Subject: Unattended soft-serve kiosk, 200 a year

Hello,

We run unattended dessert points in shopping centres and family attractions. We need a soft-serve vending kiosk that sells without staff: the customer orders on a screen and receives a filled cup and a wrapped spoon. We would take 200 a year.

It offers one flavour, three sauces and three dry toppings. A portion is 100 g, plus about 10 ml of sauce and 10 ml of topping, in our 7 oz paper cup (rim 80 mm, base 58 mm, 62 mm high); allow 0.3 kg filled. A cup should be ready within 45 seconds, with 50 an hour at busy times. We visit once a day, so it should hold 100 servings. Our ordering software needs a 32-inch landscape touch screen, which has a 200 x 200 mm mount.

Our rented plots are 1,250 mm wide and 1,100 mm deep, with 2,500 mm of headroom. The kiosk must pass a doorway 1,000 mm wide and 2,100 mm high; its lit sign may go on afterwards. The tail lift limits us to 400 kg. Each plot has one 220 V socket, and the kiosk is to be rated at 1,500 W.

Sites are indoors, up to 30 °C. The mix must stay below 5 °C. One person washes everything that touches the mix, preferably without tools. The public must not be able to reach moving parts, and a powered hatch may press with 50 N at most. It must meet IEC 60335-2-75 and stand on a 10 degree slope with its doors open.

We can pay about 12,000 euros each, with no more than 20,000 euros of tooling in all. We expect a maker with sheet metal, machining, welding, plastics, finishing and electronics shops, and suppliers for castings, mouldings, extrusions and bought machinery.

Regards,
Operations, dessert points

---

**What the plot and the doorway leave**

The plot gives 1,250 x 1,100 mm, but the doorway is the tighter limit on depth. I make the body 1,183 wide and 900 deep. Lit frames stand 21 mm proud at the front and right, and the mains gland 27 mm at the back, so the whole is 1,204 x 948 mm. The roof is at 1,930 mm and the sign bolts on above it.

The load cases are a 0.3 kg cup at full reach, a stiff frozen barrel, a hand in the hatch, and the cabinet on a slope with both doors open. For stability the compressor, beater motor and cans sit on the floor, and the castors stand 60 mm in from the corners. If the kiosk rocks on two castors, 340 kg puts 170 kg on each; they are rated at 250 kg.

**More stations than one row holds**

The simplest layout moves the cup along one straight line. Side by side, the freezer (306 mm), cup dropper (140), sauce arm (48), three feeders at 90 pitch (243.5) and pickup hood (180) take 917.5 mm. Six gaps of 10 mm make that 977.5. The bay is 907 mm between its walls, and widening the kiosk to the plot's limit would give only 953.

I therefore put the cup on an arm of 150 mm that swings, on a lift that travels sideways. Cups, sauces and hatch lie in a front row, the toppings 150 mm behind, and the nozzle between. The hatch can then stand in front of the toppings. The right-hand column, 271 mm wide, keeps spoons apart from the wet bay.

**Four axes for a light cup**

- Traverse: 550 mm on a size 15 rail. The moving parts and cup weigh about 4.8 kg, so 2 m/s² needs 10 N plus friction. A 1.2 N m stepper on a 60 mm-per-turn pulley gives 2π x 1.2 / 0.06 = 126 N at standstill; I rate it at 60 N.
- Lift: 200 mm on a size 12 rail. About 2 kg needs 20 N, against 100 N from the screw motor.
- Swing: 90 degrees each way. At most 1.07 kg at 150 mm is 0.024 kg m². Reaching 90 deg/s in 0.1 s takes 0.4 N m, against 2 N m. Two 25 mm-bore bearings carry the hub.
- Spin: 0.2 N m rated. Drag of the lip seal is the main load and must be measured.

The tower is 63.5 x 12.7 mm aluminium bar. The lift's 0.9 kg hangs at most 81 mm from its middle, and the 1.07 kg of arm and cup at most 231 mm, which makes 3.1 N m. Over its 335 mm height that tilts it by 3,100 x 335 / (69,000 x 10,839) = 0.0014 rad, or 0.3 mm at the cup. The hood's hole leaves 10 mm round the cup's rim.

**Freezing, pushing and washing**

The hopper lies above a horizontal barrel, so mix runs in by gravity. A feed pump would add another mix-wetted assembly to strip each day.

The beater motor gives 550 W at 1,400 rpm, which is 3.75 N m; a 7.5:1 toothed belt makes that 28 N m at 187 rpm. The shaft's weakest driven section is a 17 mm square. Counting only the circle inside it, 28 N m gives 16T/πd³ = 29 MPa, and a peak of 40 N m, to which the inverter must be set to limit the drive, 41.5 MPa. Doubled for the notch at the square's end, that is 83 MPa, against about 0.58 x 205 = 119 MPa at which 304 yields in shear. Acetal blades scrape the barrel and an acetal auger pushes product to the outlet.

Four star knobs hold the acetal head. At 0.5 bar, acting out to the 111.4 mm seal groove, the product pushes with 487 N, or 122 N a knob. The draw piston, 25 mm across, sees at most 25 N from that pressure; its actuator gives 300 N, the rest being for ring friction and stiff product. A capacitor module shuts it if power fails.

Barrel and hopper have separate cooling valves because they run at -6 and +3 °C. The refrigerant is R449A, which does not burn, since relays share the cabinet.

**Cups, toppings and spoons**

Four threaded acetal scrolls, turned by one belt, part one cup a turn from a stack of 115. Each topping has a steel auger in an acetal block, moving 3.7 ml a turn. Peristaltic pumps meter the sauces. Eight bought lanes hold 26 spoons each.

**Keeping hands out**

A hood fixed to the cabinet surrounds the pickup space. The cup rises through a 100 mm hole in its floor, with 10 mm round the rim. A safety switch removes carrier power unless the shutter is closed. The shutter's gearmotor gives 1 N m at 0.6 A; limited to 0.3 A, on a 16.5 mm pinion radius, it presses with about 30 N, and the shutter's own weight adds 4 N as it closes.

**Built without moulds**

At 200 a year one 10,000 euro mould adds 50 euros to each kiosk in the first year and takes half the tooling money. Moulded heads, feeders and frames would need several. I choose processes that run from drawings:

- Cabinet and doors: 304 sheet, mostly 1.5 and 3 mm, laser cut, folded and welded on a mild steel base and floor, with removable rear covers of aluminium. Tabs locate the inner sheets.
- Carrier: mostly 6061 bar and plate, sawn, milled and drilled.
- Food parts: mostly 304 and acetal, turned, milled or folded, with the augers' flight ends cut blunt.
- Lit frames: opal acrylic, routed from behind with a groove for the LED strip.

Motors, rails, belts, bearings, condensing unit, valves, screen, lock, castors and switchgear are bought.

**Wires above, water below**

Mains enters low at the back, passes a 16 A residual-current breaker inside the door, and reaches an electrical plate in the upper bay. One 14 mm cable serves the tower through a chain of 70 mm bend radius, five cable diameters. Door leads loop at the hinge. Sauce hoses run above the shelf; drain and rinse hoses go down to cans on the floor. The steel cabinet would screen the router, so its antenna is on the roof.

**Order of building and service**

The cabinet is welded and coated first, then takes its castors, spoon lanes, condensing unit and beater motor. The freezer is brazed, honed and foamed on the bench and enters from the front; beater, head and lid are fitted to it there. The finished carrier enters from the front too. Dispensers, electrics, doors, rear panels and sign follow. For service, the waste can slides out forward, the cup tube lifts out, and the rear panel gives access to the machinery.

**Check against the brief**

- Plot, headroom and doorway: met; 1,204 x 948 x 2,265 mm in 1,250 x 1,100 x 2,500, and 948 mm deep and 1,946 mm high over the antenna without the sign, for a doorway of 1,000 x 2,100.
- Mass: about 340 kg estimated against 400, though above my own aim of 300; to be weighed.
- Cup and 0.3 kg payload: met on traverse, lift and swing by the figures above; the spin drive is to be tested.
- Screen and choice of sauces and toppings: met; a 32-inch landscape touch monitor with a 200 x 200 mm mount, three sauce pumps and three topping feeders.
- Sites up to 30 °C: not shown. The condensing unit's output and the heat in the cabinet have to be worked out for a 30 °C room, then tested in one.
- 45 seconds: to be tested. Moves, cup drop and shutter take about 17 s, 10 ml of sauce 4 s and 10 ml of topping 5.4 s, leaving 18 s to draw 100 g.
- 50 cups an hour: to be tested. I estimate 60, but the unit's 1,050 W is rated at -10 °C and the barrel boils at -20 °C.
- 100 servings: met for mix (12 litres, about 120), cups (115), spoons (208), each topping (1.1 litres) and each sauce (1.1 litres). If everyone picks the same sauce, that takes 100 x 10 ml = 1 litre, and a 0.8 litre bottle would give only 80. The other 0.1 litre, 25 mm deep in the bottle, allows for what the dip tube leaves behind.
- 1,500 W: not shown yet. A limit on the beater, whose cost is to be tested, brings the sum 2 W under, but some of the loads are estimates; the whole input must be measured, and the limit lowered if it is over. The beater draws about 700 W at full load and the condensing unit up to 3.3 A x 220 V = 726 W; with 1.6 A x 220 V = 352 W for screen, lights and small motors, and 30 W for valves and controls, the sum would be about 1,800 W. The two can't take turns, as the barrel needs its beater while it freezes, so the computer slows the beater to hold the inverter to 390 W while the condensing unit runs: 726 + 352 + 30 + 390 = 1,498 W. If the motor still loses 150 W, 240 of its 550 W remain, or about 80 rpm at full torque. That speed has to be tested, and may cost drawing time and cups an hour. The motor's own fan slows with it, so its heat at full torque has to be tested too.
- Mix below 5 °C: about 3.5 °C estimated, if filled chilled; to be tested. There is no pasteurising heater, so daily washing is essential.
- Washing without tools: missed at one place. Head, piston, beater and lid come off by hand. Socket screws would need a key, so knurled thumb screws hold the nozzle to the head. Their heads are 16 mm wide and the nozzle's body 25, which takes 20.5 mm from its axis; they stand at 24. A socket screw still holds the stirrer to its drive. A knurled thumb screw must replace it, which the model doesn't have yet; a test must show that one tightened by hand holds the rod against the gearmotor's 1.8 N m, or the rod needs a seat for its tip.
- Hatch force: 34 N calculated against 50; to be tested.
- Guarding and IEC 60335-2-75: to be tested.
- 10 degree slope: tipping estimated at 16 degrees with doors open and hopper full; to be tested.
- Price and tooling: not costed; parts, work and tooling must be priced before release, against 12,000 euros each and 20,000 euros of tooling in all. Folded sheet, sawn bar, bought units and the absence of moulds serve them.

One weak spot remains. The lift has no brake, and its power is off while the hatch is open. Without friction 2 kg would turn the 4 mm-lead screw with 0.012 N m; nut friction and the motor's detent must hold that, and a test must show it.

design.py (build123d, millimetres) builds the pieces and their assembly, and ends with product, the parts list, where each made piece names the folder of its shop programs. Part 1 of 6:

FILE: design.py
"""Soft-serve vending kiosk: cabinet, freezer, four-axis cup carrier, dispensers and electrics."""

import math
from functools import cache

from build123d import *


# ---- Stock and threads
SKIN, PLATE, HEAVY, PAD = 1.52, 3.04, 4.76, 9.53  # sheet gauges
BEND = {SKIN: 2, PLATE: 4, HEAVY: 6}  # inside bend radius of each gauge
PITCH = {3: 0.5, 4: 0.7, 5: 0.8, 6: 1, 8: 1.25}
CLEAR = {3: 3.4, 4: 4.5, 5: 5.5, 6: 6.6, 8: 9}
GRIP, JOURNAL = 0.012, 0.006  # interference of bearing rings that no cap holds: N7 seat, k5 journal
PILOT = 3.3  # hole for a 4.2 tapping screw
CLINCH = {4: (5.4, 7.9, 2), 6: (8.7, 11, 4)}  # self-clinching nuts: hole, body, height
STUD_HOLE, STUD_BASE, WASHER_T = 7, 1, 1  # for M5 weld studs, the thickness of their bases, and of the large washers
TAB_W, TAB_PLAY = 20, 0.2  # tabs that locate the inner sheets for welding

# ---- Cabinet
WIDTH, DEPTH, HEIGHT, ROOF_R = 1183, 900, 1930, 80
CASTOR_H, CASTOR_IN, CASTOR_HOLES, CASTOR_PAD = 80, 60, 58, 96
TUBE, TUBE_WALL, TUBE_R = 44.45, 1.9, 4
BASE_Z = CASTOR_H + PAD
FLOOR_Z = BASE_Z + TUBE + PLATE
EAVES_Z = HEIGHT - ROOF_R - 10
SHELL_Y, BACK_Y, LIP = 45, DEPTH - SKIN, 25
SPLIT_X = 910  # between the main door and the column
BAY_X = (SKIN, SPLIT_X - SKIN)
MULLION_X = (880, 940)
DECK_Z, CHAMBER_Y, SHELF_Y, SHELF_Z = 340, 475, 240, 850
SERVICE, FILTER_WAY, LAP = (45, 880, 200, 1800), (950, 1138, 200, 1100), 24  # openings in the back
FILTER_WAY_SCREWS = [(x, z) for x in (938, 1150) for z in (250, 650, 1050)]
SERVICE_SCREWS = [(x, z) for x in (33, 892) for z in range(250, 1751, 500)] + [(x, z) for x in (320, 605) for z in (188, 1812)]
INLET = (420, 158)  # mains gland
RISER, RISER_D = (420, 840), 50  # cable way through the shelf
SUCTION = (400, 670)  # way for pipes and the rinse hose through the shelf
CHAIN_PORT, COLUMN_PORT, RINSE_PORT, PORT_D = (520, 425), (680, 1340), (860, 200), 30  # cable ways
WIRE_PORTS, DRAIN_PORT = [(145, 780), (255, 740)], (130, 312)
FILTER, FILTER_SIZE, FILTER_SCREWS = (1044, 650), (184, 890, 12), [(x, y) for x in (-60, 60) for y in (-432, 432)]
DECK_TABS, DECK_REAR_TABS, SHELF_TABS, TIER_TABS = (150, 400), (330, 700), (400, 750), (50, 400)
STOP_AT, BREAKER_AT, STOP_SCREWS = (150, 1030), (150, 1240), [(-45, 0), (45, 0)]  # stop, service key and main switch inside the door
SPOT = (152, 813)  # round lamp on the chamber's left wall
AIR_PORT = (537, 837, 167, 456)  # intake in the partition, as large as the condenser's face

# ---- Doors
DOOR_W, DOOR_T, COLUMN_W, SEAM_Z = SPLIT_X - 2, 40, WIDTH - SPLIT_X - 2, 1101
PIVOT_X, PIVOT_Y, LEAF_W, COLLAR = 12, 20, 18, 1.5
PIN_SHANK = 4.3  # ends inside its leaf, so the collar seats first
DOOR_Z, COLUMN_Z = FLOOR_Z + HEAVY + COLLAR, SEAM_Z + 1 + HEAVY + COLLAR
TOP_LEAF_Z = EAVES_Z + 0.5
DOOR_SWING, DOOR_AJAR, COLUMN_SWING = 120, 2, 129
STAY, STAY_L, STAY_W, STAY_PIN, STAY_SHIM = (290, 58), 433, 20, 8, 0.5  # door stay, pivoted on the floor
BUSH_L, SLIDER_L, BUSH_RIM = 5.5, 2.7, 2.6
COLUMN_X = WIDTH - COLUMN_W / 2
SHUT_RETURN, HINGE_RETURN, HINGE_RETURN_TOP, STILE_W = 22, 26, 1822, 20  # the main door's folded edges, and the angle that boxes its lock side
TONGUE_Y, TONGUE_H, TONGUE_GAP, TONGUE_RELIEF = 54, 30, 3, 4  # the stile's tongue reaches under the header
SEAL_W, SEAL_T, SEAL_X = 6, 7, 888  # the door presses its seal to 5
LATCH_Y, LATCH_Z, TAB_X = 60, 1515, 927.5
LOCK, LOCK_SIZE, CAM_SHIM = (845, 988), (32, 85, 15), 1  # the shim goes before or behind the cam, to set how tight the door shuts
LOCK_D, LOCK_FLATS, CAM_RAMP = 22, 19, 2.5  # double-D body
SPEAKERS, SPEAKER_STUDS = [(208, 1855), (747, 1855)], [(-36, 0), (36, 0)]
BLANK, BLANK_SIZE, BLANK_SCREWS = (COLUMN_X, 1009), (168, 76), [(x, y) for x in (-76, 76) for y in (-30, 30)]
EARTH, CABINET_EARTH, REAR_EARTH, LUG_T = (70, 1225), (600, 1500), (820, 1250), 0.8  # earth studs on door, partition and rear panel

# ---- Lights: opal frames with a coloured face; width, height, corner radius, border
OPAL, FACE, GROOVE, GROOVE_DEEP = 18, 3, (2.5, 8.5), 8
SCREEN, SCREEN_FRAME, GLASS = (455, 1520), (840, 532, 30), (724, 418)
SCREEN_SCREWS = [(x, y) for x in (-395, 0, 395) for y in (-243, 243)]
VESA, MONITOR_T, STRAP_STUD = 200, 42, 256  # VESA 200 x 200, M6
WINDOW, WINDOW_FRAME, WINDOW_STEP, WINDOW_BORDER = (284, 734), (434, 594, 62), (152, 120), 32
WINDOW_SCREWS = [(-197, -200), (-197, 0), (-197, 200), (-60, 277), (197, 100), (197, -200), (0, -277), (120, 157)]
HATCH, HATCH_FRAME, HATCH_BORDER, HATCH_HOLE = (704, 811), (206, 254, 12), 21, (152, 198)
HATCH_SCREWS = [(x, y) for x in (-55, 55) for y in (-113, 113)]
RECESS, RECESS_FRAME, RECESS_BORDER, RECESS_HOLE = (COLUMN_X, 1200), (230, 170, 14), 31, (160, 100)
RECESS_SCREWS = [(x, y) for x in (-96, 96) for y in (-45, 45)]
SIDE, SIDE_FRAME, SIDE_LIGHTS = (450, 1495), (550, 540, 60), [(140, 470, 180), (-125, 470, 210)]
SIDE_SCREWS = [(x, y) for x in (-254, 254) for y in (-190, 15, 190)]
RACK_WINDOW, RACK_SIZE, RACK_STUDS = (COLUMN_X, 1536), (172, 460, 12), [(x, y) for x in (-97, 97) for y in (-200, 200)]
PANE, GUARD_PANE = 4, 6  # the viewing window guards the carrier
EMBLEM, EMBLEM_SCOOPS, EMBLEM_SCREWS = (436, 1040), [(-24, 27, 30), (18, 28, 30), (38, -8, 28), (0, 0, 20)], [(-36, -42), (18, 36)]
WORD_Z, WORD_H, WORD_T = 329, 76, 20
SHORT_WORD, LONG_WORD = (104, [(38, 6), (76, 34), (66, 6)]), (391, [(76, 34), (76, 18), (66, 14), (78, 24), (88, 12)])  # middle; each block's width and radius
WORD_SCREWS = [(-62, 0), (62, 0)]
MODULE = (70, 16, 6)  # LED module
SIGN_X, SIGN_Y, SIGN_T, SIGN_FACE, SIGN_RIM = 585, 100, 20, 8, 12
SIGN_LEFT = [(-480, -401, 148, 26), (-432, -310, 150, 50), (-340, -188, 150, 20)]  # from, to, height, radius
SIGN_RIGHT = [(-92, 61, 156, 68), (0, 152, 157, 36), (107, 279, 157, 30), (239, 340, 159, 40), (300, 404, 158, 44), (345, 467, 110, 20), (400, 497, 160, 44)]
SIGN_SCOOPS = [(-155, 246, 85), (-87, 257, 78), (-49, 220, 81)]
SIGN_CONE = [(-210, 0), (-129, 0), (-10, 210), (-210, 210)]
SIGN_MODULES, SIGN_SCREWS, SIGN_BOLTS = [(-335, 75), (-110, 235), (190, 75)], (-400, -150, 100, 400), (-380, 0, 380)
SIGN_PORT, SIGN_PORT_D, LEAD_HOLE = (300, 200), 16, 4.5  # cable ways to the lights

# ---- Shutter
SHUTTER, SHUTTER_Z, SHUTTER_IN, SHUTTER_RISE = (188, 250, 6), 817, 5, 220
GUIDE, GUIDE_X, GUIDE_STUDS, GUIDE_GROOVE = (26, 490, 29), 88, (-170, -40, 40, 170), 6.5
GUIDE_Z, GUIDE_BACK, STUD_X = SHUTTER_Z + SHUTTER_RISE / 2, SKIN + GUIDE[2], GUIDE_X + 17
GUIDE_SWITCHES, INTERLOCK = [(-225, 17), (225, 17)], (3, 17)  # along the left guide, and behind the door's skin
GEAR_M, PINION_TEETH, PINION_Z, RACK_X, RACK_SECTION, RACK_L = 1.5, 22, 940, 68, (14.5, 10), 262
PINION_X, RACK_SCREWS, RACK_Z = RACK_X - GEAR_M * PINION_TEETH / 2, (-116, 104), SHUTTER_Z + 6
HOOD_Z, HOOD_W, HOOD_D, HOOD_HOLE, HOOD_GAP = (724, 909), 180, 146, 100, 2.5
HOOD_SCREWS, HOOD_FLANGE, HOOD_SCREW_OUT = (60, 125), 28, 17  # on the partition

# ---- Spoon rack
TIERS, TIER_L, TIER_W = [(190, 1560), (110, 1822)], 450, 180  # y, z: the upper tier's spoons fall in front of the lower
CHUTE, CHUTE_W, CHUTE_FLAT, CHUTE_TONGUE = (50, 1128), 264, 60, (33, 235, 42)
LANE, LANE_X, LANE_SCREWS = (30, 430, 60), (-63, -27, 27, 63), (60, 380)
LANE_AXLES, LANE_AXIS, LANE_ROLLER, LANE_BELT, SPOON_PITCH = (30, 350), -34, 14, (12, 18), 12  # 26 spoons a lane

# ---- Carrier
RAIL_Y, TRAVERSE, PARK_X, LIFT, SWING, REACH = 400, (200, 750), 555, 200, 90, 150
BED_X, BED_Y, BED_T = (28, 876), (-34, 67.6), 19.05
BED_Z, TRACK_MID = DECK_Z + BED_T, sum(TRAVERSE) / 2
BED_SCREWS = [(x, y) for x in (110, 630, 800) for y in (-25, 58)]
BIG_RAIL = dict(w=15, h=15, length=610, pitch=60, count=10, screw=4, top=28, block=(61.4, 34), holes=26)  # profile rail 15
SMALL_RAIL = dict(w=12, h=8, length=275, pitch=25, count=11, screw=3, top=13, block=(45.4, 27), holes=20)  # miniature rail 12
BELT_Y, BELT_Z, DRIVE_X, IDLER_X = 36, 16, 58, 838
PULLEY_R, BELT_T, BELT_W, PULLEY_MID = 9.17, 1.6, 9, 13.85  # HTD 3M, 20 teeth
STAND, STAND_H, STAND_SCREWS, STAND_SEAT = 57.15, 126, [(x, y) for x in (-21, 21) for y in (-22, 22)], 44
NEMA23, NEMA17, TUNNEL, SHAFT_COLLAR = 47.14, 31, (30, 32), 11.112  # the collar is left at the 7/16 inch bar's size
BUFFER_D, HOME = 20, (230, -25)
SADDLE_T, TOWER, TOWER_Y = 9.525, (63.5, 12.7, 335), -55
SADDLE_Z = BED_Z + BIG_RAIL["top"]
TOWER_SCREWS, COVER_SCREWS, LIMITS = (-20, 20), [(-20, 40), (-20, 300)], [(24, 40), (24, 296)]
TOWER_PINS, DOWEL_PLAY, FOOT_JOURNAL, SWING_HOME = (-9, 9), 0.02, 5, (5, 18)
LIFT_RAIL_Z, SCREW_Y, SWING_Y, LIFT_Z = 153, -89, -130, 466
BLOCK_R, BLOCK_H, LIFT_PLATE_T, CARRIAGE_Z = 27, 30, 8, -19
BLOCK_BACK = TOWER_Y - SMALL_RAIL["top"] - LIFT_PLATE_T - SWING_Y
BLOCK_SCREWS, STOP_PINS, CAP_PCD, NUT_PCD = (-17, 17), [(-21, 26), (21, 26)], 45, 16
ARM_Z, ARM_W, ARM_T, HUB_PCD = 38, 46, 12.7, 19
ANCHOR_SCREWS = [(-20, 163), (20, 163)]
CHAIN_Y, CHAIN_Z, CHAIN_R, CHAIN_LOOP_X = 457, 415, 70, 280  # its lower run, its bend of five cable diameters, and where it turns with the carrier parked
CHAIN_TOP = CHAIN_Z + 2 * CHAIN_R
SPIN_H, SPIN_PCD, NEST_FLOOR, NEST_SCREWS = 21, 39, 6, [(-6, 0), (6, 0)]
SWING_MOTOR = dict(d=36, gear=39.5, can=71, shaft=8, out=20, boss=22, pcd=28)
SPIN_MOTOR = dict(d=28, gear=33, can=38, shaft=6, out=16, boss=16, pcd=22)
CUP_RIM, CUP_TOP, CUP_BASE, CUP_H, CUP_PITCH, CUPS = 80, 74, 58, 62, 7, 115  # 7 oz paper cup
SWITCH, SWITCH_HOLES = (28, 10, 8), [(-8, 0), (8, 0)]
WORM_HOLES = [(x, y) for x in (-35, 13) for y in (-15, 15)]  # 58 x 40 worm gearmotor, M4

# ---- Freezer
BARREL_X, BARREL_Z, BARREL_D, BARREL_WALL, BARREL_L = 200, 935, 101.6, 3, 260
BARREL_BORE, FREEZER_W, FREEZER_TOP, FOOT, FOOT_SCREWS = BARREL_D - 2 * BARREL_WALL, 300, 1305, 40, (-120, 120)
HEAD, HEAD_T, HEAD_STUDS, PISTON_D, PISTON_OUT, DRAW = 130, 63.5, 96, 25, 42, 25
PISTON_Y, ACTUATOR_Y, ACTUATOR_SCREWS, HEAD_SWITCH = (-62, 85), 115, [(x, y) for x in (-29, 29) for y in (135, 225)], (82, 0)
MAGNET_OUT, MAGNET_SINK = 6, 3  # the head switch's magnet: its middle from the head's rear face, and its counterbores
NOSE_D, NOSE_L, NOZZLE_FLANGE, NOZZLE_SCREWS = 17, 12, 5, [(-24, 0), (24, 0)]
PORT, PORT_R, WAIST_D, WAIST_L, ACTUATOR_EAR = 22, 35, 21.5, 12, 5.5
COIL_Y, COIL_D, COIL_PITCH, COIL_TURNS, COIL_TAIL = 287, 7.938, 18.5, 9.5, 85
COIL_R, COIL_END = (BARREL_D + COIL_D) / 2 + 0.05, COIL_Y + COIL_PITCH * COIL_TURNS
PLUG_Y, PLUG_T, PLUG_PCD, FEED_Y, FEED_D = SHELF_Y + BARREL_L, 20, 80, 483, 22.225
FEED_FLARE, FEED_LEAD_IN = 0.6, 2  # the mouth opens at 17 degrees, wider than the air tube's O-ring
PLUG_IN, HONE, LEAK_Y = 5, 0.3, 13  # the plug's spigot, honing stock a side, and the drain behind the seal
HOUSING_Y, BEARING_GAP, PULLEY_Y = PLUG_Y + PLUG_T + HEAVY, 34, 590
BEATER_Y, BEATER_D, BEATER_L, NOSE_JOURNAL, BUSH_D = 237, 22.225, 287, 15.9, 16
SQUARE, DRIVE_END_D, DRIVE_END_L = 17, 20.5, 14.5  # the beater's squares, for the pusher and in the spindle
CUP_SEAL_L = 15.6  # free length; its skirt is pressed on the plug wherever the beater stands in its end play
SPIGOT_H, RING_GROOVE, RING_GROOVE_D, SPINDLE_TAP, DAIRY_WALL = 10, 2.4, 111.4, 18, 1.5
PUSHER_Y, PUSHER_L, PUSHER_D, PUSHER_ROOT, PUSHER_LEAD, PUSHER_GROOVE = SHELF_Y + SPIGOT_H + 0.4, 90, BARREL_BORE - 0.4, 40, 30, 22
PUSHER_TIPS, PUSHER_TIP_R, PUSHER_TIP_H = (-30, 30), 18.5, 8  # angles at which the flight's front and rear ends are cut back
SPIDER_Y, SPIDER_R, BLADE_Y, BLADE_L, BLADE_W, BLADE_T, BLADE_NOTCH, BLADE_RAKE = (350, 413, 476), 45, 343, 150, 28, 8, 6, 25
BIG_PULLEY_R, SMALL_PULLEY_R = 142.7, 18.5  # HTD 5M, 180 and 24 teeth
HOPPER_W, HOPPER_Y, HOPPER_Z, HOPPER_R, FOAM_T = 223, (275, 605), 1115, 30, 20  # filled to 12 litres
LOOP_R, LOOP_OUTER, LOOP_INNER = 25, 340, 260  # the cooling loop's bends, and its four passes under the hopper's floor
CASE_W, CASE_L, CASE_FEET, AGITATOR_Y, AIR_TUBE_D = FREEZER_W + 3, 406, (-130, 130), 380, 25
CASE_Y, CASE_SIDE_SCREWS, CASE_SCREW_DOWN = SHELF_Y + HEAVY + CASE_L / 2, (-170, 0, 170), 16
LID_W, LID_STUDS, BRIDGE_H, FILL_Y, FILL_D = 280, (-123, 123), 46, 316, 64
SOLENOIDS, SOLENOID_FEET = [(300, 730), (300, 790)], [(0, -18), (0, 18)]  # barrel, hopper
CASE_SCREWS = [(x * (CASE_W / 2 + 15), CASE_Y + y) for x in (-1, 1) for y in CASE_FEET]
GUARD_SCREWS = [(x, CASE_Y + CASE_L / 2 + 15) for x in (-100, 100)]
MOTOR_Y, MOTOR_Z, MOTOR_FEET = PULLEY_Y + 45, 254, [(x, y) for x in (-62.5, 62.5) for y in (50, 150)]
COOLER_AT = (680, 687)

# ---- Dispensers
DROPPER, DROPPER_Z, SCROLL_R, SCROLL_D, DROPPER_H, DROPPER_DRIVE = (385, 120), 930, 57.5, 40, 40, 94
SCROLL_H, SCROLL_ROOT, SCROLL_LEAD, SCROLL_GROOVE = 12, 33, 14, 6.5
SCROLL_TIPS, TIP_R, TIP_H = (340, 213), 16.3, 1.8  # angles at which the thread's upper and lower ends are blunted
SCROLL_JOURNAL = 2.5  # the upper one ends inside the top plate, clear of the tube socket
SCROLL_STUB, SCROLL_TEETH, SCROLL_PULLEY_R, SCROLL_HUB, ROLLER_R, MOTOR_SLIDE = 12, 28, 13, 22, 9, 4  # HTD 3M
STEADY_Z, STEADY_SCREWS = 1765, [(-40, 93), (20, 93)]  # fork round the top of the cup tube
DROPPER_POSTS, DROPPER_FEET, SOCKET_PCD, CUP_TUBE = [(x, y) for x in (-61, 61) for y in (-59, 59)], [(14, 156), (56, 156)], 104, (90, 3, 800)
FEEDER_X, FEEDER_Y, FEEDER, FEEDER_AXIS, FEEDER_REAR, FEEDER_INLET = (545, 635, 725), 270, (63.5, 143, 50.8), 22, 120, 70
FEEDER_FEET, FEEDER_SCREWS, BIN_D, BIN_H = [(-24, 10), (24, 95)], [(-26, 0), (26, 0)], 80, 260
HUB_D, SPOUT_D, SPOUT_BORE, SPOUT_RIM, BIN_WALL = 18, 25.5, 22, 30, 3
AUGER_D, AUGER_ROOT, AUGER_LEAD, AUGER_GROOVE, AUGER_HUB, AUGER_FLIGHTS, AUGER_L = 24, 12, 14, 11, 16, (37, 120), 141  # 3.7 ml a turn
AUGER_START, AUGER_TIP_R, AUGER_TIP_L = 24, 5.2, 5  # the groove's lower flank on the +x side, and the flats that blunt the flight's ends
SAUCE_X, SAUCE_NOZZLES, SAUCE_FEET = 486, (-14, 0, 14), [(0, 142), (0, 182)]
CRATE, CRATE_SIZE, BOTTLE_Y, PUMP_Y, CRATE_FEET = (832, 270), (100, 500, 80), (50, 145, 240), (335, 395, 455), [(x, y) for x in (-62, 62) for y in (60, 440)]
PAN, PAN_SIZE, PAN_DRAIN, RINSE_PUMP, DOOR_SWITCH = (440, 195), (700, 240), (-170, 0), (830, 400), (840, 50)  # the pan lies under all seven outlets
WASTE, WASTE_SIZE, WASTE_NECKS, WASTE_FLOAT = (280, 272), (480, 400, 122), [(-10, -77), (-150, 128)], (50, 128)  # takes hopper, barrel and rinse water, and slides out between the stay's pivot and the tray's drain
RINSE, RINSE_SIZE, RINSE_NECK = (650, 290), (240, 280, 130), (0, 80)
RINSE_FEET = [(-32, 0), (32, 0)]

# ---- Electrical plate, seen from behind
PANEL, PANEL_SIZE, PANEL_SCREWS = (460, 690, 1590), (780, 440), [(x, y) for x in (-370, 0, 370) for y in (-204, 204)]
BOARD, BOARD_HOLES, BOARD_AT, BOARD_UP = (160, 100), [(x, y) for x in (-75, 75) for y in (-45, 45)] + [(0, -45), (27, 45)], [(-90, -125), (100, -125), (290, -125)], 12
BOARD_T, PLUG_ROW, POWER_PLUG, BUS_PLUG = 2, 43, -70, 70
MOTOR_PLUGS, SENSOR_PLUGS, ENCODER_PLUG, LOGIC_PLUG = range(-55, 56, 22), range(-55, 2, 14), 16, (-70, 20)
ANTENNA, ANTENNA_SIZE, ANTENNA_STUD, ANTENNA_HOLE = (180, 760), (48, 16), (12, 15), 12.5  # on the roof over the router, which the steel cabinet would screen
UNITS = {  # place, length, width, height
    "Motion supply": ((60, 125), 215, 115, 30), "Light supply": ((285, 125), 159, 97, 30), "Mains filter": ((-320, 0), 60, 50, 30),
    "Inverter": ((-215, -10), 72, 142, 115), "Computer": ((40, 0), 150, 100, 35), "Router": ((280, 0), 90, 60, 24),
    "Fuse box": ((175, 0), 60, 70, 35), "Valve buffer": ((-108, 0), 80, 70, 45), "Spoon driver": ((-280, -150), 120, 80, 28)}
DIN_AT, DIN_L = (-220, 140), 300
DIN_UNITS = {"Shutter relay": (-110, 23, 75), "Contactor": (-65, 45, 80), "Door relay": (-26, 23, 75), "Terminals": (20, 60, 42), "Freezer controller": (92, 70, 60)}


# ======== Features that many pieces share ========

def block(x0, x1, y0, y1, z0, z1, mode=Mode.ADD):
    """A rectangular pad or pocket between its faces."""
    with Locations((x0, y0, z0)):
        Box(x1 - x0, y1 - y0, z1 - z0, align=Align.MIN, mode=mode)


def boss(d, z0, z1, at=((0, 0),), on=Plane.XY, mode=Mode.ADD):
    """Round bosses from z0 to z1 over a plane."""
    with Locations(*[on.location * Pos(x, y, (z0 + z1) / 2) for x, y in at]):
        Cylinder(d / 2, abs(z1 - z0), mode=mode)


def drill(d, at=((0, 0),), on=Plane.XY, depth=None):
    """Holes into the face that lies on a plane; without a depth, through 30 of metal on each side of it."""
    boss(d, -(depth or 30), 0 if depth else 30, at, on, Mode.SUBTRACT)


def tap(m, at, on, depth):
    """Blind tapped holes, with the tap drill two pitches deeper."""
    drill(m, at, on, depth)
    drill(round(m - PITCH[m], 1), at, on, depth + 2 * PITCH[m])


def lead_in(d, at, on, c=0.6):
    """A 45 degree chamfer at the mouth of a bore."""
    with Locations(on.location * Pos(*at, -c / 2)):
        Cone(d / 2, d / 2 + c, c, mode=Mode.SUBTRACT)


def square_groove(root, d, width, lead, z0, turns):
    """Cuts a right-hand groove, whose lower flank starts at z0 on the +x side."""
    inner, outer = root / 2, d / 2 + 1
    section = Face(Wire.make_polygon([(inner, 0, 0), (outer, 0, 0), (outer, 0, width), (inner, 0, width)]))
    groove = Solid.sweep(section, Edge.make_helix(lead, lead, inner), is_frenet=True)
    for turn in range(turns):
        add(groove.moved(Pos(0, 0, z0 + turn * lead)), mode=Mode.SUBTRACT)


def tab_slots(at, upright=False):
    """Slots for the tabs of a plate."""
    with Locations(*at):
        Box(*(TAB_W + TAB_PLAY, PLATE + TAB_PLAY)[::-1 if upright else 1], 4 * SKIN, mode=Mode.SUBTRACT)


def turned(*corners):
    """Revolves a profile of (diameter, z) corners about z."""
    with BuildSketch(Plane.XZ) as profile:
        Polygon(*[(d / 2, z) for d, z in corners], align=None)
    revolve(profile.sketch, Axis.Z)


def fold(a, b, t, *legs, shut=(False, False), angle=90, r=None):
    """Folds flanges on the edge a to b of a web that lies under z = 0, left of the edge. Legs are outside sizes; a negative one folds up. A shut end closes a box corner."""
    r = r or BEND[t]
    back = (r + t) * math.tan(math.radians(angle / 2))
    frame, length = Plane((*b, 0), Vector(a) - Vector(b), (0, 0, 1)).location, math.dist(a, b)
    x0, x1 = shut[1] * 1, length - shut[0] * 1
    for k, leg in enumerate(legs):
        pivot, turn = (-t - r, -angle) if leg > 0 else (r, angle)
        edge = Face(Wire.make_polygon([(x0, 0, 0), (x1, 0, 0), (x1, 0, -t), (x0, 0, -t)]))
        add(Solid.revolve(edge, angle, Axis((0, 0, pivot), (turn, 0, 0))).moved(frame))
        frame = frame * Pos(0, 0, pivot) * Rot(turn, 0, 0) * Pos(0, 0, -pivot)
        run = abs(leg) - back * (1 + (k < len(legs) - 1))
        ears = [(r + 0.8) * end * (k == 0) for end in shut]
        add(Solid.make_box(x1 - x0 + sum(ears), run, t).moved(frame * Pos(x0 - ears[1], 0, -t)))
        frame = frame * Pos(0, run, 0)


def tray(x0, x1, y0, y1, t, left=(), right=(), low=(), high=(), r=None):
    """A web under z = 0 with flanges on the sides named, to outside sizes."""
    k = t + (r or BEND[t])
    x0, x1, y0, y1 = x0 + k * bool(left), x1 - k * bool(right), y0 + k * bool(low), y1 - k * bool(high)
    block(x0, x1, y0, y1, -t, 0)
    corners, sides = [(x0, y0), (x1, y0), (x1, y1), (x0, y1)], [low, right, high, left]
    for i, legs in enumerate(sides):
        if legs:
            fold(corners[i], corners[(i + 1) % 4], t, *legs, shut=(bool(sides[i - 1]), bool(sides[(i + 1) % 4])), r=r)


def rounded(w, h, r, at=(0, 0), inset=0):
    with BuildSketch() as sketch, Locations(at):
        RectangleRounded(w - 2 * inset, h - 2 * inset, max(r - inset, 3))
    return sketch.sketch


def between(x0, x1, y0, y1, r):
    return rounded(x1 - x0, y1 - y0, r, ((x0 + x1) / 2, (y0 + y1) / 2))


def cut_out(sketch):
    extrude(sketch, amount=10, both=True, mode=Mode.SUBTRACT)


def vents(at, across, up, length=70):
    """A field of slots, too narrow for a finger."""
    with BuildSketch() as field, Locations(at), GridLocations(length + 12, 16, across, up):
        SlotOverall(length, 7)
    return field.sketch


def about(centre, points):
    return [(centre[0] + x, centre[1] + y) for x, y in points]


def square(pitch):
    return [(x * pitch / 2, y * pitch / 2) for x in (-1, 1) for y in (-1, 1)]


def circle(pcd, count, start=0):
    return [(pcd / 2 * math.cos(a), pcd / 2 * math.sin(a)) for a in (math.radians(start + 360 * k / count) for k in range(count))]


def facing(origin, normal, x_dir=None):
    return Plane(origin, x_dir or ((0, 1, 0) if normal[0] else (1, 0, 0)), normal)


def flipped(points):
    """Points as they lie on the underside."""
    return [(x, -y) for x, y in points]


UNDER = facing((0, 0, 0), (0, 0, -1))
HALF_TURN = "TURN 180"


def bent(d, wall, moves):
    """Rod or tube from the origin along y. A move is a feed, a half turn of the stock, or (angle, radius, pitch) of a bend toward -x."""
    section = Face(Wire.make_circle(d / 2, Plane.XZ), [Wire.make_circle(d / 2 - wall, Plane.XZ)] if wall else [])
    frame = Location()
    for move in moves:
        if move == HALF_TURN:
            frame = frame * Rot(0, 180, 0)
            continue
        if not isinstance(move, tuple):
            add(Solid.extrude(section, (0, move, 0)).moved(frame))
            frame = frame * Pos(0, move, 0)
            continue
        angle, r, pitch = move
        count = math.ceil(angle / 180)
        step, rise = angle / count, pitch * angle / count / 360
        arc = Solid.sweep(section, Edge.make_helix(pitch, rise, r, (-r, 0, 0)), is_frenet=True) if pitch else Solid.revolve(section, step, Axis((-r, 0, 0), (0, 0, 1)))
        for _ in range(count):
            add(arc.moved(frame), clean=False)
            frame = frame * Pos(-r, 0, rise) * Rot(0, 0, step) * Pos(r, 0, 0)


def tube(d, wall, length):
    with BuildPart() as part:
        with BuildSketch():
            Circle(d / 2)
            Circle(d / 2 - wall, mode=Mode.SUBTRACT)
        extrude(amount=length)
    return part.part


# ======== Base and shell ========

def base_tube(length, mitre):
    with BuildPart() as part:
        with BuildSketch(Plane.YZ):
            RectangleRounded(TUBE, TUBE, TUBE_R)
            RectangleRounded(TUBE - 2 * TUBE_WALL, TUBE - 2 * TUBE_WALL, TUBE_R - TUBE_WALL, mode=Mode.SUBTRACT)
        extrude(amount=length / 2, both=True)
        for end in (-1, 1) if mitre else ():
            split(bisect_by=Plane((end * (length - TUBE) / 2, 0, 0), z_dir=(-end, -1, 0)))
        drill(6, on=facing((0, 0, -TUBE / 2), (0, 0, -1)), depth=2 * PLATE)  # weld vent
    return part.part


def make_long_rail():
    return base_tube(WIDTH, True)


def make_end_rail():
    return base_tube(DEPTH, True)


def make_cross_rail():
    return base_tube(DEPTH - 2 * TUBE, False)


def make_castor_pad():
    with BuildPart() as part:
        extrude(rounded(CASTOR_PAD, CASTOR_PAD, 8), amount=PAD)
        drill(8, square(CASTOR_HOLES))
    return part.part


def make_floor():
    with BuildPart() as part:
        extrude(between(0, WIDTH, 0, DEPTH, 3), amount=-PLATE)
        drill(CLEAR[8], about((BARREL_X, MOTOR_Y), MOTOR_FEET))
        drill(3, about(DOOR_SWITCH, SWITCH_HOLES))
        drill(CLINCH[4][0], about(RINSE_PUMP, RINSE_FEET))
        drill(CLEAR[5], [STAY])
    return part.part


def make_motor_pad():  # IEC 80 feet
    with BuildPart() as part:
        extrude(between(-85, 85, 28, 172, 8), amount=PAD)
        drill(CLEAR[8], MOTOR_FEET)
    return part.part


def make_cooler_pad():
    with BuildPart() as part:
        extrude(rounded(COOLER_HY + 40, 36, 6), amount=PAD)
        drill(8, [(-COOLER_HY / 2, 0), (COOLER_HY / 2, 0)])
    return part.part


def make_left_wall():
    with BuildPart() as part:
        tray(-BACK_Y, -SHELL_Y, FLOOR_Z, EAVES_Z, SKIN, left=(LIP,), right=(LIP,))
    return part.part


def make_right_wall():
    with BuildPart() as part:
        tray(SHELL_Y, BACK_Y, FLOOR_Z, EAVES_Z, SKIN, left=(LIP,), right=(LIP,))
        for y, w, h in SIDE_LIGHTS:
            cut_out(rounded(w, h, 25, (SIDE[0], SIDE[1] + y)))
        drill(CLEAR[4], about(SIDE, SIDE_SCREWS))
        drill(LEAD_HOLE, [lead_hole(SIDE, SIDE_FRAME)])
    return part.part


def make_roof():
    with BuildPart() as part:
        tray(0, WIDTH, SHELL_Y, BACK_Y, SKIN, left=(HEIGHT - EAVES_Z,), right=(HEIGHT - EAVES_Z,), r=ROOF_R - SKIN)
        drill(PILOT, [(SIGN_X + x, SIGN_Y + SIGN_T + 32) for x in SIGN_BOLTS])
        drill(SIGN_PORT_D, [SIGN_PORT])
        drill(ANTENNA_HOLE, [ANTENNA])
    return part.part


def gable(inset, z0):
    """The cabinet's outline from z0 up."""
    with BuildSketch() as sketch:
        with Locations((inset, z0)):
            Rectangle(WIDTH - 2 * inset, HEIGHT - inset - z0, align=Align.MIN)
        fillet(sketch.vertices().group_by(Axis.Y)[-1], ROOF_R - inset)
    return sketch.sketch


def make_header():
    with BuildPart() as part:
        extrude(gable(SKIN, EAVES_Z), amount=-PLATE)
        drill(CLEAR[4], about((DROPPER[0], STEADY_Z), STEADY_SCREWS))
    return part.part


def make_back_wall():
    with BuildPart() as part:
        extrude(gable(0, FLOOR_Z), amount=-SKIN)
        cut_out(between(*SERVICE, 20))
        cut_out(between(*FILTER_WAY, 20))
        cut_out(vents((PANEL[0], 1872), 6, 4))  # warm air leaves above the electrical plate, where no wire or spray meets a terminal
        drill(PILOT, SERVICE_SCREWS)
        drill(CLINCH[4][0], FILTER_WAY_SCREWS)
        drill(20.4, [INLET])
    return part.part


def cover(x0, x1, z0, z1):
    extrude(between(x0 - LAP, x1 + LAP, z0 - LAP, z1 + LAP, 10), amount=-SKIN)


def make_filter_panel():
    with BuildPart() as part:
        cover(*FILTER_WAY)
        cut_out(vents(FILTER, 2, 52, 80))  # air for the condenser
        drill(CLEAR[4], FILTER_WAY_SCREWS + about(FILTER, FILTER_SCREWS))
    return part.part


def make_rear_panel():
    with BuildPart() as part:
        cover(*SERVICE)
        cut_out(vents((340, 400), 6, 20))  # warm air from the condenser and the beater motor
        cut_out(vents((650, 1000), 4, 6))  # air for the electrics enters well below them
        drill(CLEAR[5], [REAR_EARTH])
        drill(CLEAR[4], SERVICE_SCREWS)
    return part.part


HOOD_FIXINGS = [(GUIDE_BACK + y, z) for z in (HOOD_Z[0] - HOOD_SCREW_OUT, HOOD_Z[1] + HOOD_SCREW_OUT) for y in HOOD_SCREWS]


def make_partition():
    with BuildPart() as part:
        block(SHELL_Y + PLATE, BACK_Y, FLOOR_Z, HEIGHT - SKIN, -SKIN, 0)
        cut_out(between(*AIR_PORT, 15))
        drill(PILOT, about(STOP_AT, STOP_SCREWS) + HOOD_FIXINGS)
        tab_slots([(y, z - PLATE / 2) for ys, z in ((DECK_TABS, DECK_Z), (SHELF_TABS, SHELF_Z)) for y in ys] + [(y0 + y, z - PLATE / 2) for y0, z in TIERS for y in TIER_TABS])
        tab_slots([(PANEL[1] - PLATE / 2, PANEL[2] + y) for _, y in PANEL_SCREWS[:2]], upright=True)
        drill(PORT_D, [COLUMN_PORT])
        drill(10.3, [(LATCH_Y, LATCH_Z)])
    return part.part


def make_mullion():  # the doors shut on it and the lock's cam hooks behind it
    with BuildPart() as part:
        block(*MULLION_X, FLOOR_Z, EAVES_Z, -PLATE, 0)
        cut_out(rounded(13, 50, 3, (TAB_X, LATCH_Z)))
    return part.part


def make_chamber_back():
    with BuildPart() as part:
        block(*BAY_X, FLOOR_Z, SHELF_Z - PLATE, -SKIN, 0)
        drill(PORT_D, [CHAIN_PORT, RINSE_PORT, DRAIN_PORT, *WIRE_PORTS])
        tab_slots([(x, DECK_Z - PLATE / 2) for x in DECK_REAR_TABS])
    return part.part


def make_deck():
    with BuildPart() as part:
        tray(*BAY_X, SHELL_Y + 7, CHAMBER_Y, PLATE, low=(35,))
        for y in DECK_TABS:
            block(BAY_X[1], SPLIT_X, y - TAB_W / 2, y + TAB_W / 2, -PLATE, 0)
        for x in DECK_REAR_TABS:
            block(x - TAB_W / 2, x + TAB_W / 2, CHAMBER_Y, CHAMBER_Y + SKIN, -PLATE, 0)
        cut_out(rounded(PAN_SIZE[0] - 22, PAN_SIZE[1] - 22, 22, PAN))
        drill(CLINCH[6][0], about((0, RAIL_Y), BED_SCREWS))
    return part.part


FREEZER_FEET = [(BARREL_X + x, y) for x in FOOT_SCREWS for y in (SHELF_Y + 28, PLUG_Y + PLUG_T + 28)]
SOLENOID_SCREWS = [p for at in SOLENOIDS for p in about(at, SOLENOID_FEET)]
SHELF_NUTS = about(DROPPER, DROPPER_FEET) + about((BARREL_X, 0), CASE_SCREWS + GUARD_SCREWS) + about(CRATE, CRATE_FEET) + about((SAUCE_X, DROPPER[1]), SAUCE_FEET)


def make_shelf():
    with BuildPart() as part:
        tray(*BAY_X, SHELF_Y, DEPTH - 10, PLATE, low=(LIP,), high=(LIP,))
        for y in SHELF_TABS:
            block(BAY_X[1], SPLIT_X, y - TAB_W / 2, y + TAB_W / 2, -PLATE, 0)
        cut_out(between(BARREL_X - 142, BARREL_X + 142, PULLEY_Y - 10, PULLEY_Y + 55, 10))  # for pulley and belt
        drill(CLINCH[6][0], SHELF_NUTS)
        drill(CLINCH[4][0], SOLENOID_SCREWS)
        drill(CLEAR[6], FREEZER_FEET)
        drill(12, [(BARREL_X, PLUG_Y + LEAK_Y)])  # for the seal's drain hose
        drill(SPOUT_D + 0.5, [(x, FEEDER_Y) for x in FEEDER_X])
        drill(CLEAR[5], [p for x in FEEDER_X for p in about((x, FEEDER_Y), FEEDER_FEET)])
        drill(RISER_D, [RISER, SUCTION])
    return part.part


def make_panel_bearer():
    with BuildPart() as part:
        tray(*BAY_X, -16, 22, PLATE, high=(28,))
        block(0, SKIN, -TAB_W / 2, TAB_W / 2, -PLATE, 0)
        drill(CLINCH[6][0], [(SPLIT_X - PANEL[0] + x, 0) for x, _ in PANEL_SCREWS[::2]])
    return part.part


def make_chain_trough():
    with BuildPart() as part:
        tray(0, 400, 0, 36, SKIN, low=(-16,))
    return part.part


def make_spoon_tier():
    left, length = COLUMN_X - TIER_W / 2 - SPLIT_X, TIER_L
    with BuildPart() as part:
        block(0, left + TIER_W, 0, length, -PLATE, 0)
        for y in TIER_TABS:
            block(-SKIN, 0, y - TAB_W / 2, y + TAB_W / 2, -PLATE, 0)
        fold((left, 0), (left + TIER_W, 0), PLATE, 22)
        fold((left + TIER_W, length), (0, length), PLATE, 22)
        drill(CLEAR[4], [(COLUMN_X - SPLIT_X + x, y) for x in LANE_X for y in LANE_SCREWS])
    return part.part


def make_spoon_chute():  # the spoon of each sale slides down it into the walled pocket behind the flap
    (x0, x1, out), k = CHUTE_TONGUE, SKIN + BEND[SKIN]
    with BuildPart() as part:
        tray(x0, x1, -out, -2, SKIN, left=(-80,), right=(-80,), low=(-14,))
        block(x0 + 2 * k, x1 - 2 * k, -2, 0, -SKIN, 0)
        block(0, CHUTE_W, 0, CHUTE_FLAT, -SKIN, 0)
        fold((CHUTE_W, CHUTE_FLAT), (0, CHUTE_FLAT), SKIN, -220, angle=35)
    return part.part


# ======== Doors ========

def door_pan(w, z0, *hinge_return):
    """A door hinged at x = 0, with the roof's corner above its hinge and a return on its shutting edge."""
    k, centre = SKIN + BEND[SKIN], (ROOF_R, HEIGHT - ROOF_R)
    with BuildSketch() as web:
        with Locations(centre):
            Circle(ROOF_R - SKIN)
            Rectangle(ROOF_R, ROOF_R, align=(Align.MAX, Align.MIN), mode=Mode.INTERSECT)
        Polygon((k, z0 + k), (w - k, z0 + k), (w - k, HEIGHT - k), (ROOF_R, HEIGHT - k), centre, (k, centre[1]), align=None)
    extrude(web.sketch, amount=-SKIN)
    fold((k, z0 + k), (w - k, z0 + k), SKIN, DOOR_T, shut=(True, True))
    fold((w - k, z0 + k), (w - k, HEIGHT - k), SKIN, DOOR_T, SHUT_RETURN, shut=(True, True))
    fold((w - k, HEIGHT - k), (ROOF_R + 2, HEIGHT - k), SKIN, DOOR_T, shut=(True, False))
    fold((k, EAVES_Z - 2), (k, z0 + k), SKIN, DOOR_T, *hinge_return, shut=(False, True))
    drill(8.5, [(PIVOT_X, -PIVOT_Y)], facing((0, z0, 0), (0, -1, 0)))


def lead_hole(centre, frame, x=-30, edge=1):
    """Where an LED strip's lead leaves its groove, in the upper or lower edge of the frame."""
    return centre[0] + x, centre[1] + edge * (frame[1] - sum(GROOVE)) / 2


PLAQUES = [(x, WORD_Z) for x, _ in (SHORT_WORD, LONG_WORD)]
DOOR_LEADS = [lead_hole(SCREEN, SCREEN_FRAME), lead_hole(WINDOW, WINDOW_FRAME), lead_hole(HATCH, HATCH_FRAME, edge=-1), EMBLEM, *PLAQUES]


def stay_pin(angle):
    """Where the stay's slider stands along the door's bottom flange, with the door open by an angle."""
    x, y = STAY[0] - PIVOT_X, STAY[1] - PIVOT_Y
    a = math.radians(angle) + math.atan2(y, x)
    return PIVOT_X + math.hypot(x, y) * math.cos(a) + math.sqrt(STAY_L ** 2 - (math.hypot(x, y) * math.sin(a)) ** 2)


def double_d(play):
    """The lock's body, which can't turn in its hole."""
    with BuildSketch() as sketch:
        Circle((LOCK_D + play) / 2)
        Rectangle(LOCK_FLATS + play, 2 * LOCK_D, mode=Mode.INTERSECT)
    return sketch.sketch


def make_main_door():
    screws = about(SCREEN, SCREEN_SCREWS) + about(WINDOW, WINDOW_SCREWS) + about(HATCH, HATCH_SCREWS) + about(EMBLEM, EMBLEM_SCREWS)
    with BuildPart() as part:
        door_pan(DOOR_W, DOOR_Z, HINGE_RETURN)
        block(0, HINGE_RETURN, HINGE_RETURN_TOP, EAVES_Z, -DOOR_T, SKIN + BEND[SKIN] - DOOR_T, Mode.SUBTRACT)  # room to lift the door off its pins
        cut_out(rounded(*GLASS, 3, SCREEN))
        cut_out(window_outline(WINDOW_BORDER).moved(Pos(WINDOW)))
        cut_out(rounded(*HATCH_HOLE, 3, HATCH))
        drill(CLEAR[4], screws + [p for at in PLAQUES for p in about(at, WORD_SCREWS)])
        drill(LEAD_HOLE, DOOR_LEADS)
        drill(4, [p for at in SPEAKERS for p in about(at, [(0, 0)] + circle(15, 6) + circle(29, 12) + circle(43, 18))])
        cut_out(double_d(0.3).moved(Pos(LOCK)))
        with BuildSketch(facing((0, DOOR_Z, 0), (0, -1, 0))):  # the end of this slot stops the door
            add(between(stay_pin(DOOR_SWING) - STAY_PIN / 2, stay_pin(0) + STAY_PIN, -PIVOT_Y - 4.25, -PIVOT_Y + 4.25, 4.2))
        extrude(amount=-SKIN, mode=Mode.SUBTRACT)
    return part.part


def make_door_stile():  # welded to skin and return, it closes the lock side to a box of 42 x 40; its tongue keeps the shut door on its pins
    w, top = DOOR_T - SKIN, EAVES_Z - TONGUE_GAP
    below, above = top - TONGUE_H - TONGUE_RELIEF, top + TONGUE_RELIEF
    with BuildPart() as part:
        block(0, w - PLATE - BEND[PLATE] - TONGUE_RELIEF / 2, below, above, -PLATE, 0)
        for span in ((DOOR_Z + 10, below), (above, HEIGHT - 10)):
            tray(0, w, *span, PLATE, right=(-STILE_W,))
        extrude(between(10, TONGUE_Y - SKIN, top - TONGUE_H, top, 4), amount=-PLATE)
    return part.part


def make_column_door():
    with BuildPart() as part:
        door_pan(COLUMN_W, COLUMN_Z)
        mirror(part.part, about=Plane.YZ, mode=Mode.REPLACE)
        cut_out(rounded(*RACK_SIZE, (COLUMN_X - WIDTH, RACK_WINDOW[1])))
        cut_out(rounded(*RECESS_HOLE, 3, (COLUMN_X - WIDTH, RECESS[1])))
        drill(CLEAR[4], about((COLUMN_X - WIDTH, RECESS[1]), RECESS_SCREWS))
        drill(LEAD_HOLE, [lead_hole((COLUMN_X - WIDTH, RECESS[1]), RECESS_FRAME, 85)])
    return part.part


def make_door_corner():
    with BuildPart() as part:
        block(0, 2, 0, DOOR_T, -SKIN, 0)
        fold((0, DOOR_T), (0, 0), SKIN, ROOF_R + 2, r=ROOF_R - SKIN)
    return part.part


def make_column_front():
    with BuildPart() as part:
        tray(-COLUMN_W, 0, FLOOR_Z + 0.5, SEAM_Z, SKIN, left=(SHELL_Y, LIP), right=(SHELL_Y, LIP), low=(DOOR_T,), high=(DOOR_T,))
        cut_out(rounded(130, 50, 4, (COLUMN_X - WIDTH, BLANK[1])))  # for a card reader
        drill(PILOT, about((COLUMN_X - WIDTH, BLANK[1]), BLANK_SCREWS))
    return part.part


def make_blanking_plate():
    with BuildPart() as part:
        extrude(rounded(*BLANK_SIZE, 4), amount=SKIN)
        drill(CLEAR[4], BLANK_SCREWS)
    return part.part


def hinge_plate(w, length, t, hole, *wings):
    with BuildPart() as part:
        with BuildSketch():
            Circle(w / 2)
            Rectangle(w, length, align=(Align.CENTER, Align.MIN))
        extrude(amount=t)
        for wing in wings:
            block(*wing, 0, t)
        drill(hole)
    return part.part


def make_hinge_leaf():
    return hinge_plate(LEAF_W, SHELL_Y - PIVOT_Y, HEAVY, 8)


def make_column_leaf():  # its tail goes round the wall's lip and is welded along the wall
    lip = SHELL_Y - PIVOT_Y
    return hinge_plate(LEAF_W, lip, HEAVY, 8, (-30, 0, 8, lip), (-30, PIVOT_X - LIP - 1, lip, lip + 5), (-30, PIVOT_X - SKIN, lip + 5, lip + 50))


def make_hinge_lug():
    return hinge_plate(16, PIVOT_Y - SKIN, PLATE, 8.2, (-48, 0, -8, PIVOT_Y - SKIN))


def make_hinge_pin():
    with BuildPart() as part:
        turned((0, -PIN_SHANK), (7.4, -PIN_SHANK), (8.04, 0.3 - PIN_SHANK), (8.04, 0), (12, 0), (12, COLLAR), (7.95, COLLAR), (7.95, 9.5), (6, 10.5), (0, 10.5))
    return part.part


def make_door_stay():
    with BuildPart() as part:
        with BuildSketch(), Locations((STAY_L / 2, 0)):
            SlotCenterToCenter(STAY_L, STAY_W)
        extrude(amount=HEAVY)
        drill(STAY_PIN + 0.2)
        drill(5, [(STAY_L, 0)])
    return part.part


def stay_bush(length):
    with BuildPart() as part:
        turned((5.3, 0), (STAY_PIN, 0), (STAY_PIN, length), (15, length), (15, length + BUSH_RIM), (5.3, length + BUSH_RIM))
    return part.part


def make_stay_bush():
    return stay_bush(BUSH_L)


def make_stay_slider():
    return stay_bush(SLIDER_L)


def make_latch_tab():
    with BuildPart() as part:
        block(DOOR_T - LATCH_Y, 9, -10, 10, 0, PLATE)
        cut_out(rounded(6.5, 9, 3))  # room round the 5 mm pin for the stray of the welded cabinet
    return part.part


def make_lock_cam():  # its ramp draws the door on to the seal
    with BuildPart() as part:
        extrude(between(-15, 52, -15, 15, 10), amount=-HEAVY)
        chamfer(part.edges().group_by(Axis.Z)[-1], CAM_RAMP)
        block(-4.1, 4.1, -4.1, 4.1, -HEAVY, 0, Mode.SUBTRACT)
    return part.part


def make_screen_strap():
    half = STRAP_STUD - 20
    with BuildPart() as part:
        legs = (MONITOR_T + SKIN - STUD_BASE, -34)
        tray(-20, 20, -half, half, SKIN, low=legs, high=legs)
        drill(CLEAR[6], [(0, -VESA / 2), (0, VESA / 2)])
        drill(STUD_HOLE, [(0, -STRAP_STUD), (0, STRAP_STUD)], Plane.XY.offset(-MONITOR_T))
    return part.part


def make_spoon_flap():
    with BuildPart() as part:
        extrude(between(-86, 86, -122, -5, 4), amount=-SKIN)
    return part.part


# ======== Light frames, panes and sign ========

def window_outline(inset):
    (w, h, r), (step_w, step_h) = WINDOW_FRAME, WINDOW_STEP
    x, y = w / 2 - inset, h / 2 - inset
    with BuildSketch() as sketch:
        Polygon((-x, -y), (x, -y), (x, y - step_h), (x - step_w, y - step_h), (x - step_w, y), (-x, y), align=None)
        inner = sketch.vertices().sort_by_distance((x - step_w, y - step_h, 0))
        fillet(inner[1:], r - inset)
        fillet(sketch.vertices().sort_by_distance((x - step_w, y - step_h, 0))[0], 10 + inset)
    return sketch.sketch

FRAMES = {  # outline at an inset, openings, screws
    "screen": (lambda i: rounded(*SCREEN_FRAME, inset=i), lambda: [rounded(*GLASS, 3)], SCREEN_SCREWS),
    "window": (window_outline, lambda: [window_outline(WINDOW_BORDER)], WINDOW_SCREWS),
    "hatch": (lambda i: rounded(*HATCH_FRAME, inset=i), lambda: [rounded(*HATCH_FRAME, inset=HATCH_BORDER)], HATCH_SCREWS),
    "recess": (lambda i: rounded(*RECESS_FRAME, inset=i), lambda: [rounded(*RECESS_FRAME, inset=RECESS_BORDER)], RECESS_SCREWS),
    "side": (lambda i: rounded(*SIDE_FRAME, inset=i), lambda: [rounded(w, h, 25, (0, y)) for y, w, h in SIDE_LIGHTS], SIDE_SCREWS)}


def light_frame(name):
    outline, openings, screws = FRAMES[name]
    with BuildPart() as part:
        extrude(outline(0) - openings(), amount=OPAL)
        extrude(outline(GROOVE[0]) - outline(GROOVE[1]), amount=GROOVE_DEEP, mode=Mode.SUBTRACT)  # for the LED strip
        tap(4, flipped(screws), UNDER, 14 if name == "window" else 12)
    return part.part


def frame_face(name):
    outline, openings, _ = FRAMES[name]
    with BuildPart() as part:
        extrude(outline(0) - openings(), amount=FACE)
    return part.part


def make_led_strip(name):
    outline = FRAMES[name][0]
    with BuildPart() as part:
        extrude(outline(GROOVE[0] + 0.5) - outline(GROOVE[1] - 0.5), amount=-2)
    return part.part


def make_screen_frame():
    return light_frame("screen")


def make_screen_face():
    return frame_face("screen")


def make_window_frame():
    return light_frame("window")


def make_window_face():
    return frame_face("window")


def make_hatch_frame():
    return light_frame("hatch")


def make_hatch_face():
    return frame_face("hatch")


def make_recess_frame():
    return light_frame("recess")


def make_recess_face():
    return frame_face("recess")


def make_side_frame():
    return light_frame("side")


def make_side_face():
    return frame_face("side")


def make_window_pane():
    with BuildPart() as part:
        extrude(window_outline(10), amount=-GUARD_PANE)
        drill(5.5, WINDOW_SCREWS)
    return part.part


def make_side_pane():
    with BuildPart() as part:
        extrude(rounded(*SIDE_FRAME, inset=10), amount=-PANE)
        drill(5.5, SIDE_SCREWS)
    return part.part


def make_rack_pane():
    with BuildPart() as part:
        extrude(rounded(RACK_SIZE[0] + 44, RACK_SIZE[1] + 20, 10), amount=-PANE)
        drill(STUD_HOLE, RACK_STUDS)
    return part.part


def module_pocket(at, z0, z1):
    for point in at:
        extrude(rounded(MODULE[0] + 4, MODULE[1] + 4, 4, point).moved(Pos(0, 0, z0)), amount=z1 - z0, mode=Mode.SUBTRACT)


def routed(outline):
    """An outline with room for the cutter in its inside corners."""
    with BuildSketch() as sketch:
        add(outline)
        edges = sketch.face().outer_wire().order_edges()
        fillet([sketch.vertices().sort_by_distance(a @ 1)[0] for a, b in zip(edges, edges[1:] + edges[:1]) if (a % 1).get_angle(b % 0) > 1], 3)
    return sketch.sketch


def make_cone_light():
    with BuildPart() as part:
        with BuildSketch() as outline:
            Polygon((-68, -106), (34, -26), (-46, 16), align=None)
            fillet(outline.vertices().sort_by(Axis.Y)[0], 9)
            for x, y, r in EMBLEM_SCOOPS:
                with Locations((x, y)):
                    Circle(r)
        extrude(routed(outline.sketch), amount=WORD_T, dir=(0, 0, 1))
        module_pocket([(0, 0)], 0, GROOVE_DEEP)
        tap(4, flipped(EMBLEM_SCREWS), UNDER, 12)
    return part.part


def word_light(blocks):
    """A lit plaque of overlapping blocks."""
    x = -(sum(w - 4 for w, _ in blocks) + 4) / 2
    with BuildPart() as part:
        with BuildSketch() as outline:
            for w, r in blocks:
                with Locations((x + w / 2, 0)):
                    RectangleRounded(w, WORD_H, r)
                x += w - 4
        extrude(routed(outline.sketch), amount=WORD_T, dir=(0, 0, 1))
        module_pocket([(0, 0)], 0, GROOVE_DEEP)
        tap(4, WORD_SCREWS, UNDER, 12)
    return part.part


def make_short_plaque():
    return word_light(SHORT_WORD[1])


def make_long_plaque():
    return word_light(LONG_WORD[1])


def sign_blocks(blocks, inset):
    with BuildSketch() as sketch:
        for x0, x1, h, r in blocks:
            add(rounded(x1 - x0, h, r, ((x0 + x1) / 2, h / 2), inset))
    return sketch.sketch


def sign_cone(inset):
    with BuildSketch() as sketch:
        Polygon(*SIGN_CONE, align=None)
        if inset:
            offset(amount=-inset)
        for x, y, r in SIGN_SCOOPS:
            with Locations((x, y)):
                Circle(r - inset)
    return sketch.sketch


def make_sign_board():
    with BuildPart() as part:
        extrude(routed(sign_blocks(SIGN_LEFT, 0) + sign_cone(0) + sign_blocks(SIGN_RIGHT, 0)), amount=SIGN_T, dir=(0, 0, -1))
        module_pocket(SIGN_MODULES, -GROOVE_DEEP, 0)
        drill(5, [(x, 30) for x in SIGN_SCREWS])
        drill(7, SIGN_MODULES)
    return part.part


def sign_face(sketch):
    with BuildPart() as part:
        extrude(sketch, amount=SIGN_FACE)
    return part.part


def make_sign_left_face():
    return sign_face(sign_blocks(SIGN_LEFT, SIGN_RIM))


def make_sign_cone_face():
    return sign_face(sign_cone(SIGN_RIM))


def make_sign_right_face():
    return sign_face(sign_blocks(SIGN_RIGHT, SIGN_RIM))


def make_sign_foot():
    with BuildPart() as part:
        tray(-430, 430, 0, 48, PLATE, low=(48,))
        drill(CLEAR[5], [(x, 30) for x in SIGN_SCREWS])
        drill(CLEAR[4], [(x, -32) for x in SIGN_BOLTS], facing((0, 0, 0), (0, -1, 0)), 2 * PLATE)
    return part.part


# ======== Pickup shutter ========

def make_shutter():
    with BuildPart() as part:
        block(-SHUTTER[0] / 2, SHUTTER[0] / 2, -SHUTTER[1] / 2, SHUTTER[1] / 2, -SHUTTER[2], 0)
        drill(3, [(RACK_X + 7.5, RACK_Z - SHUTTER_Z + y) for y in RACK_SCREWS])
    return part.part
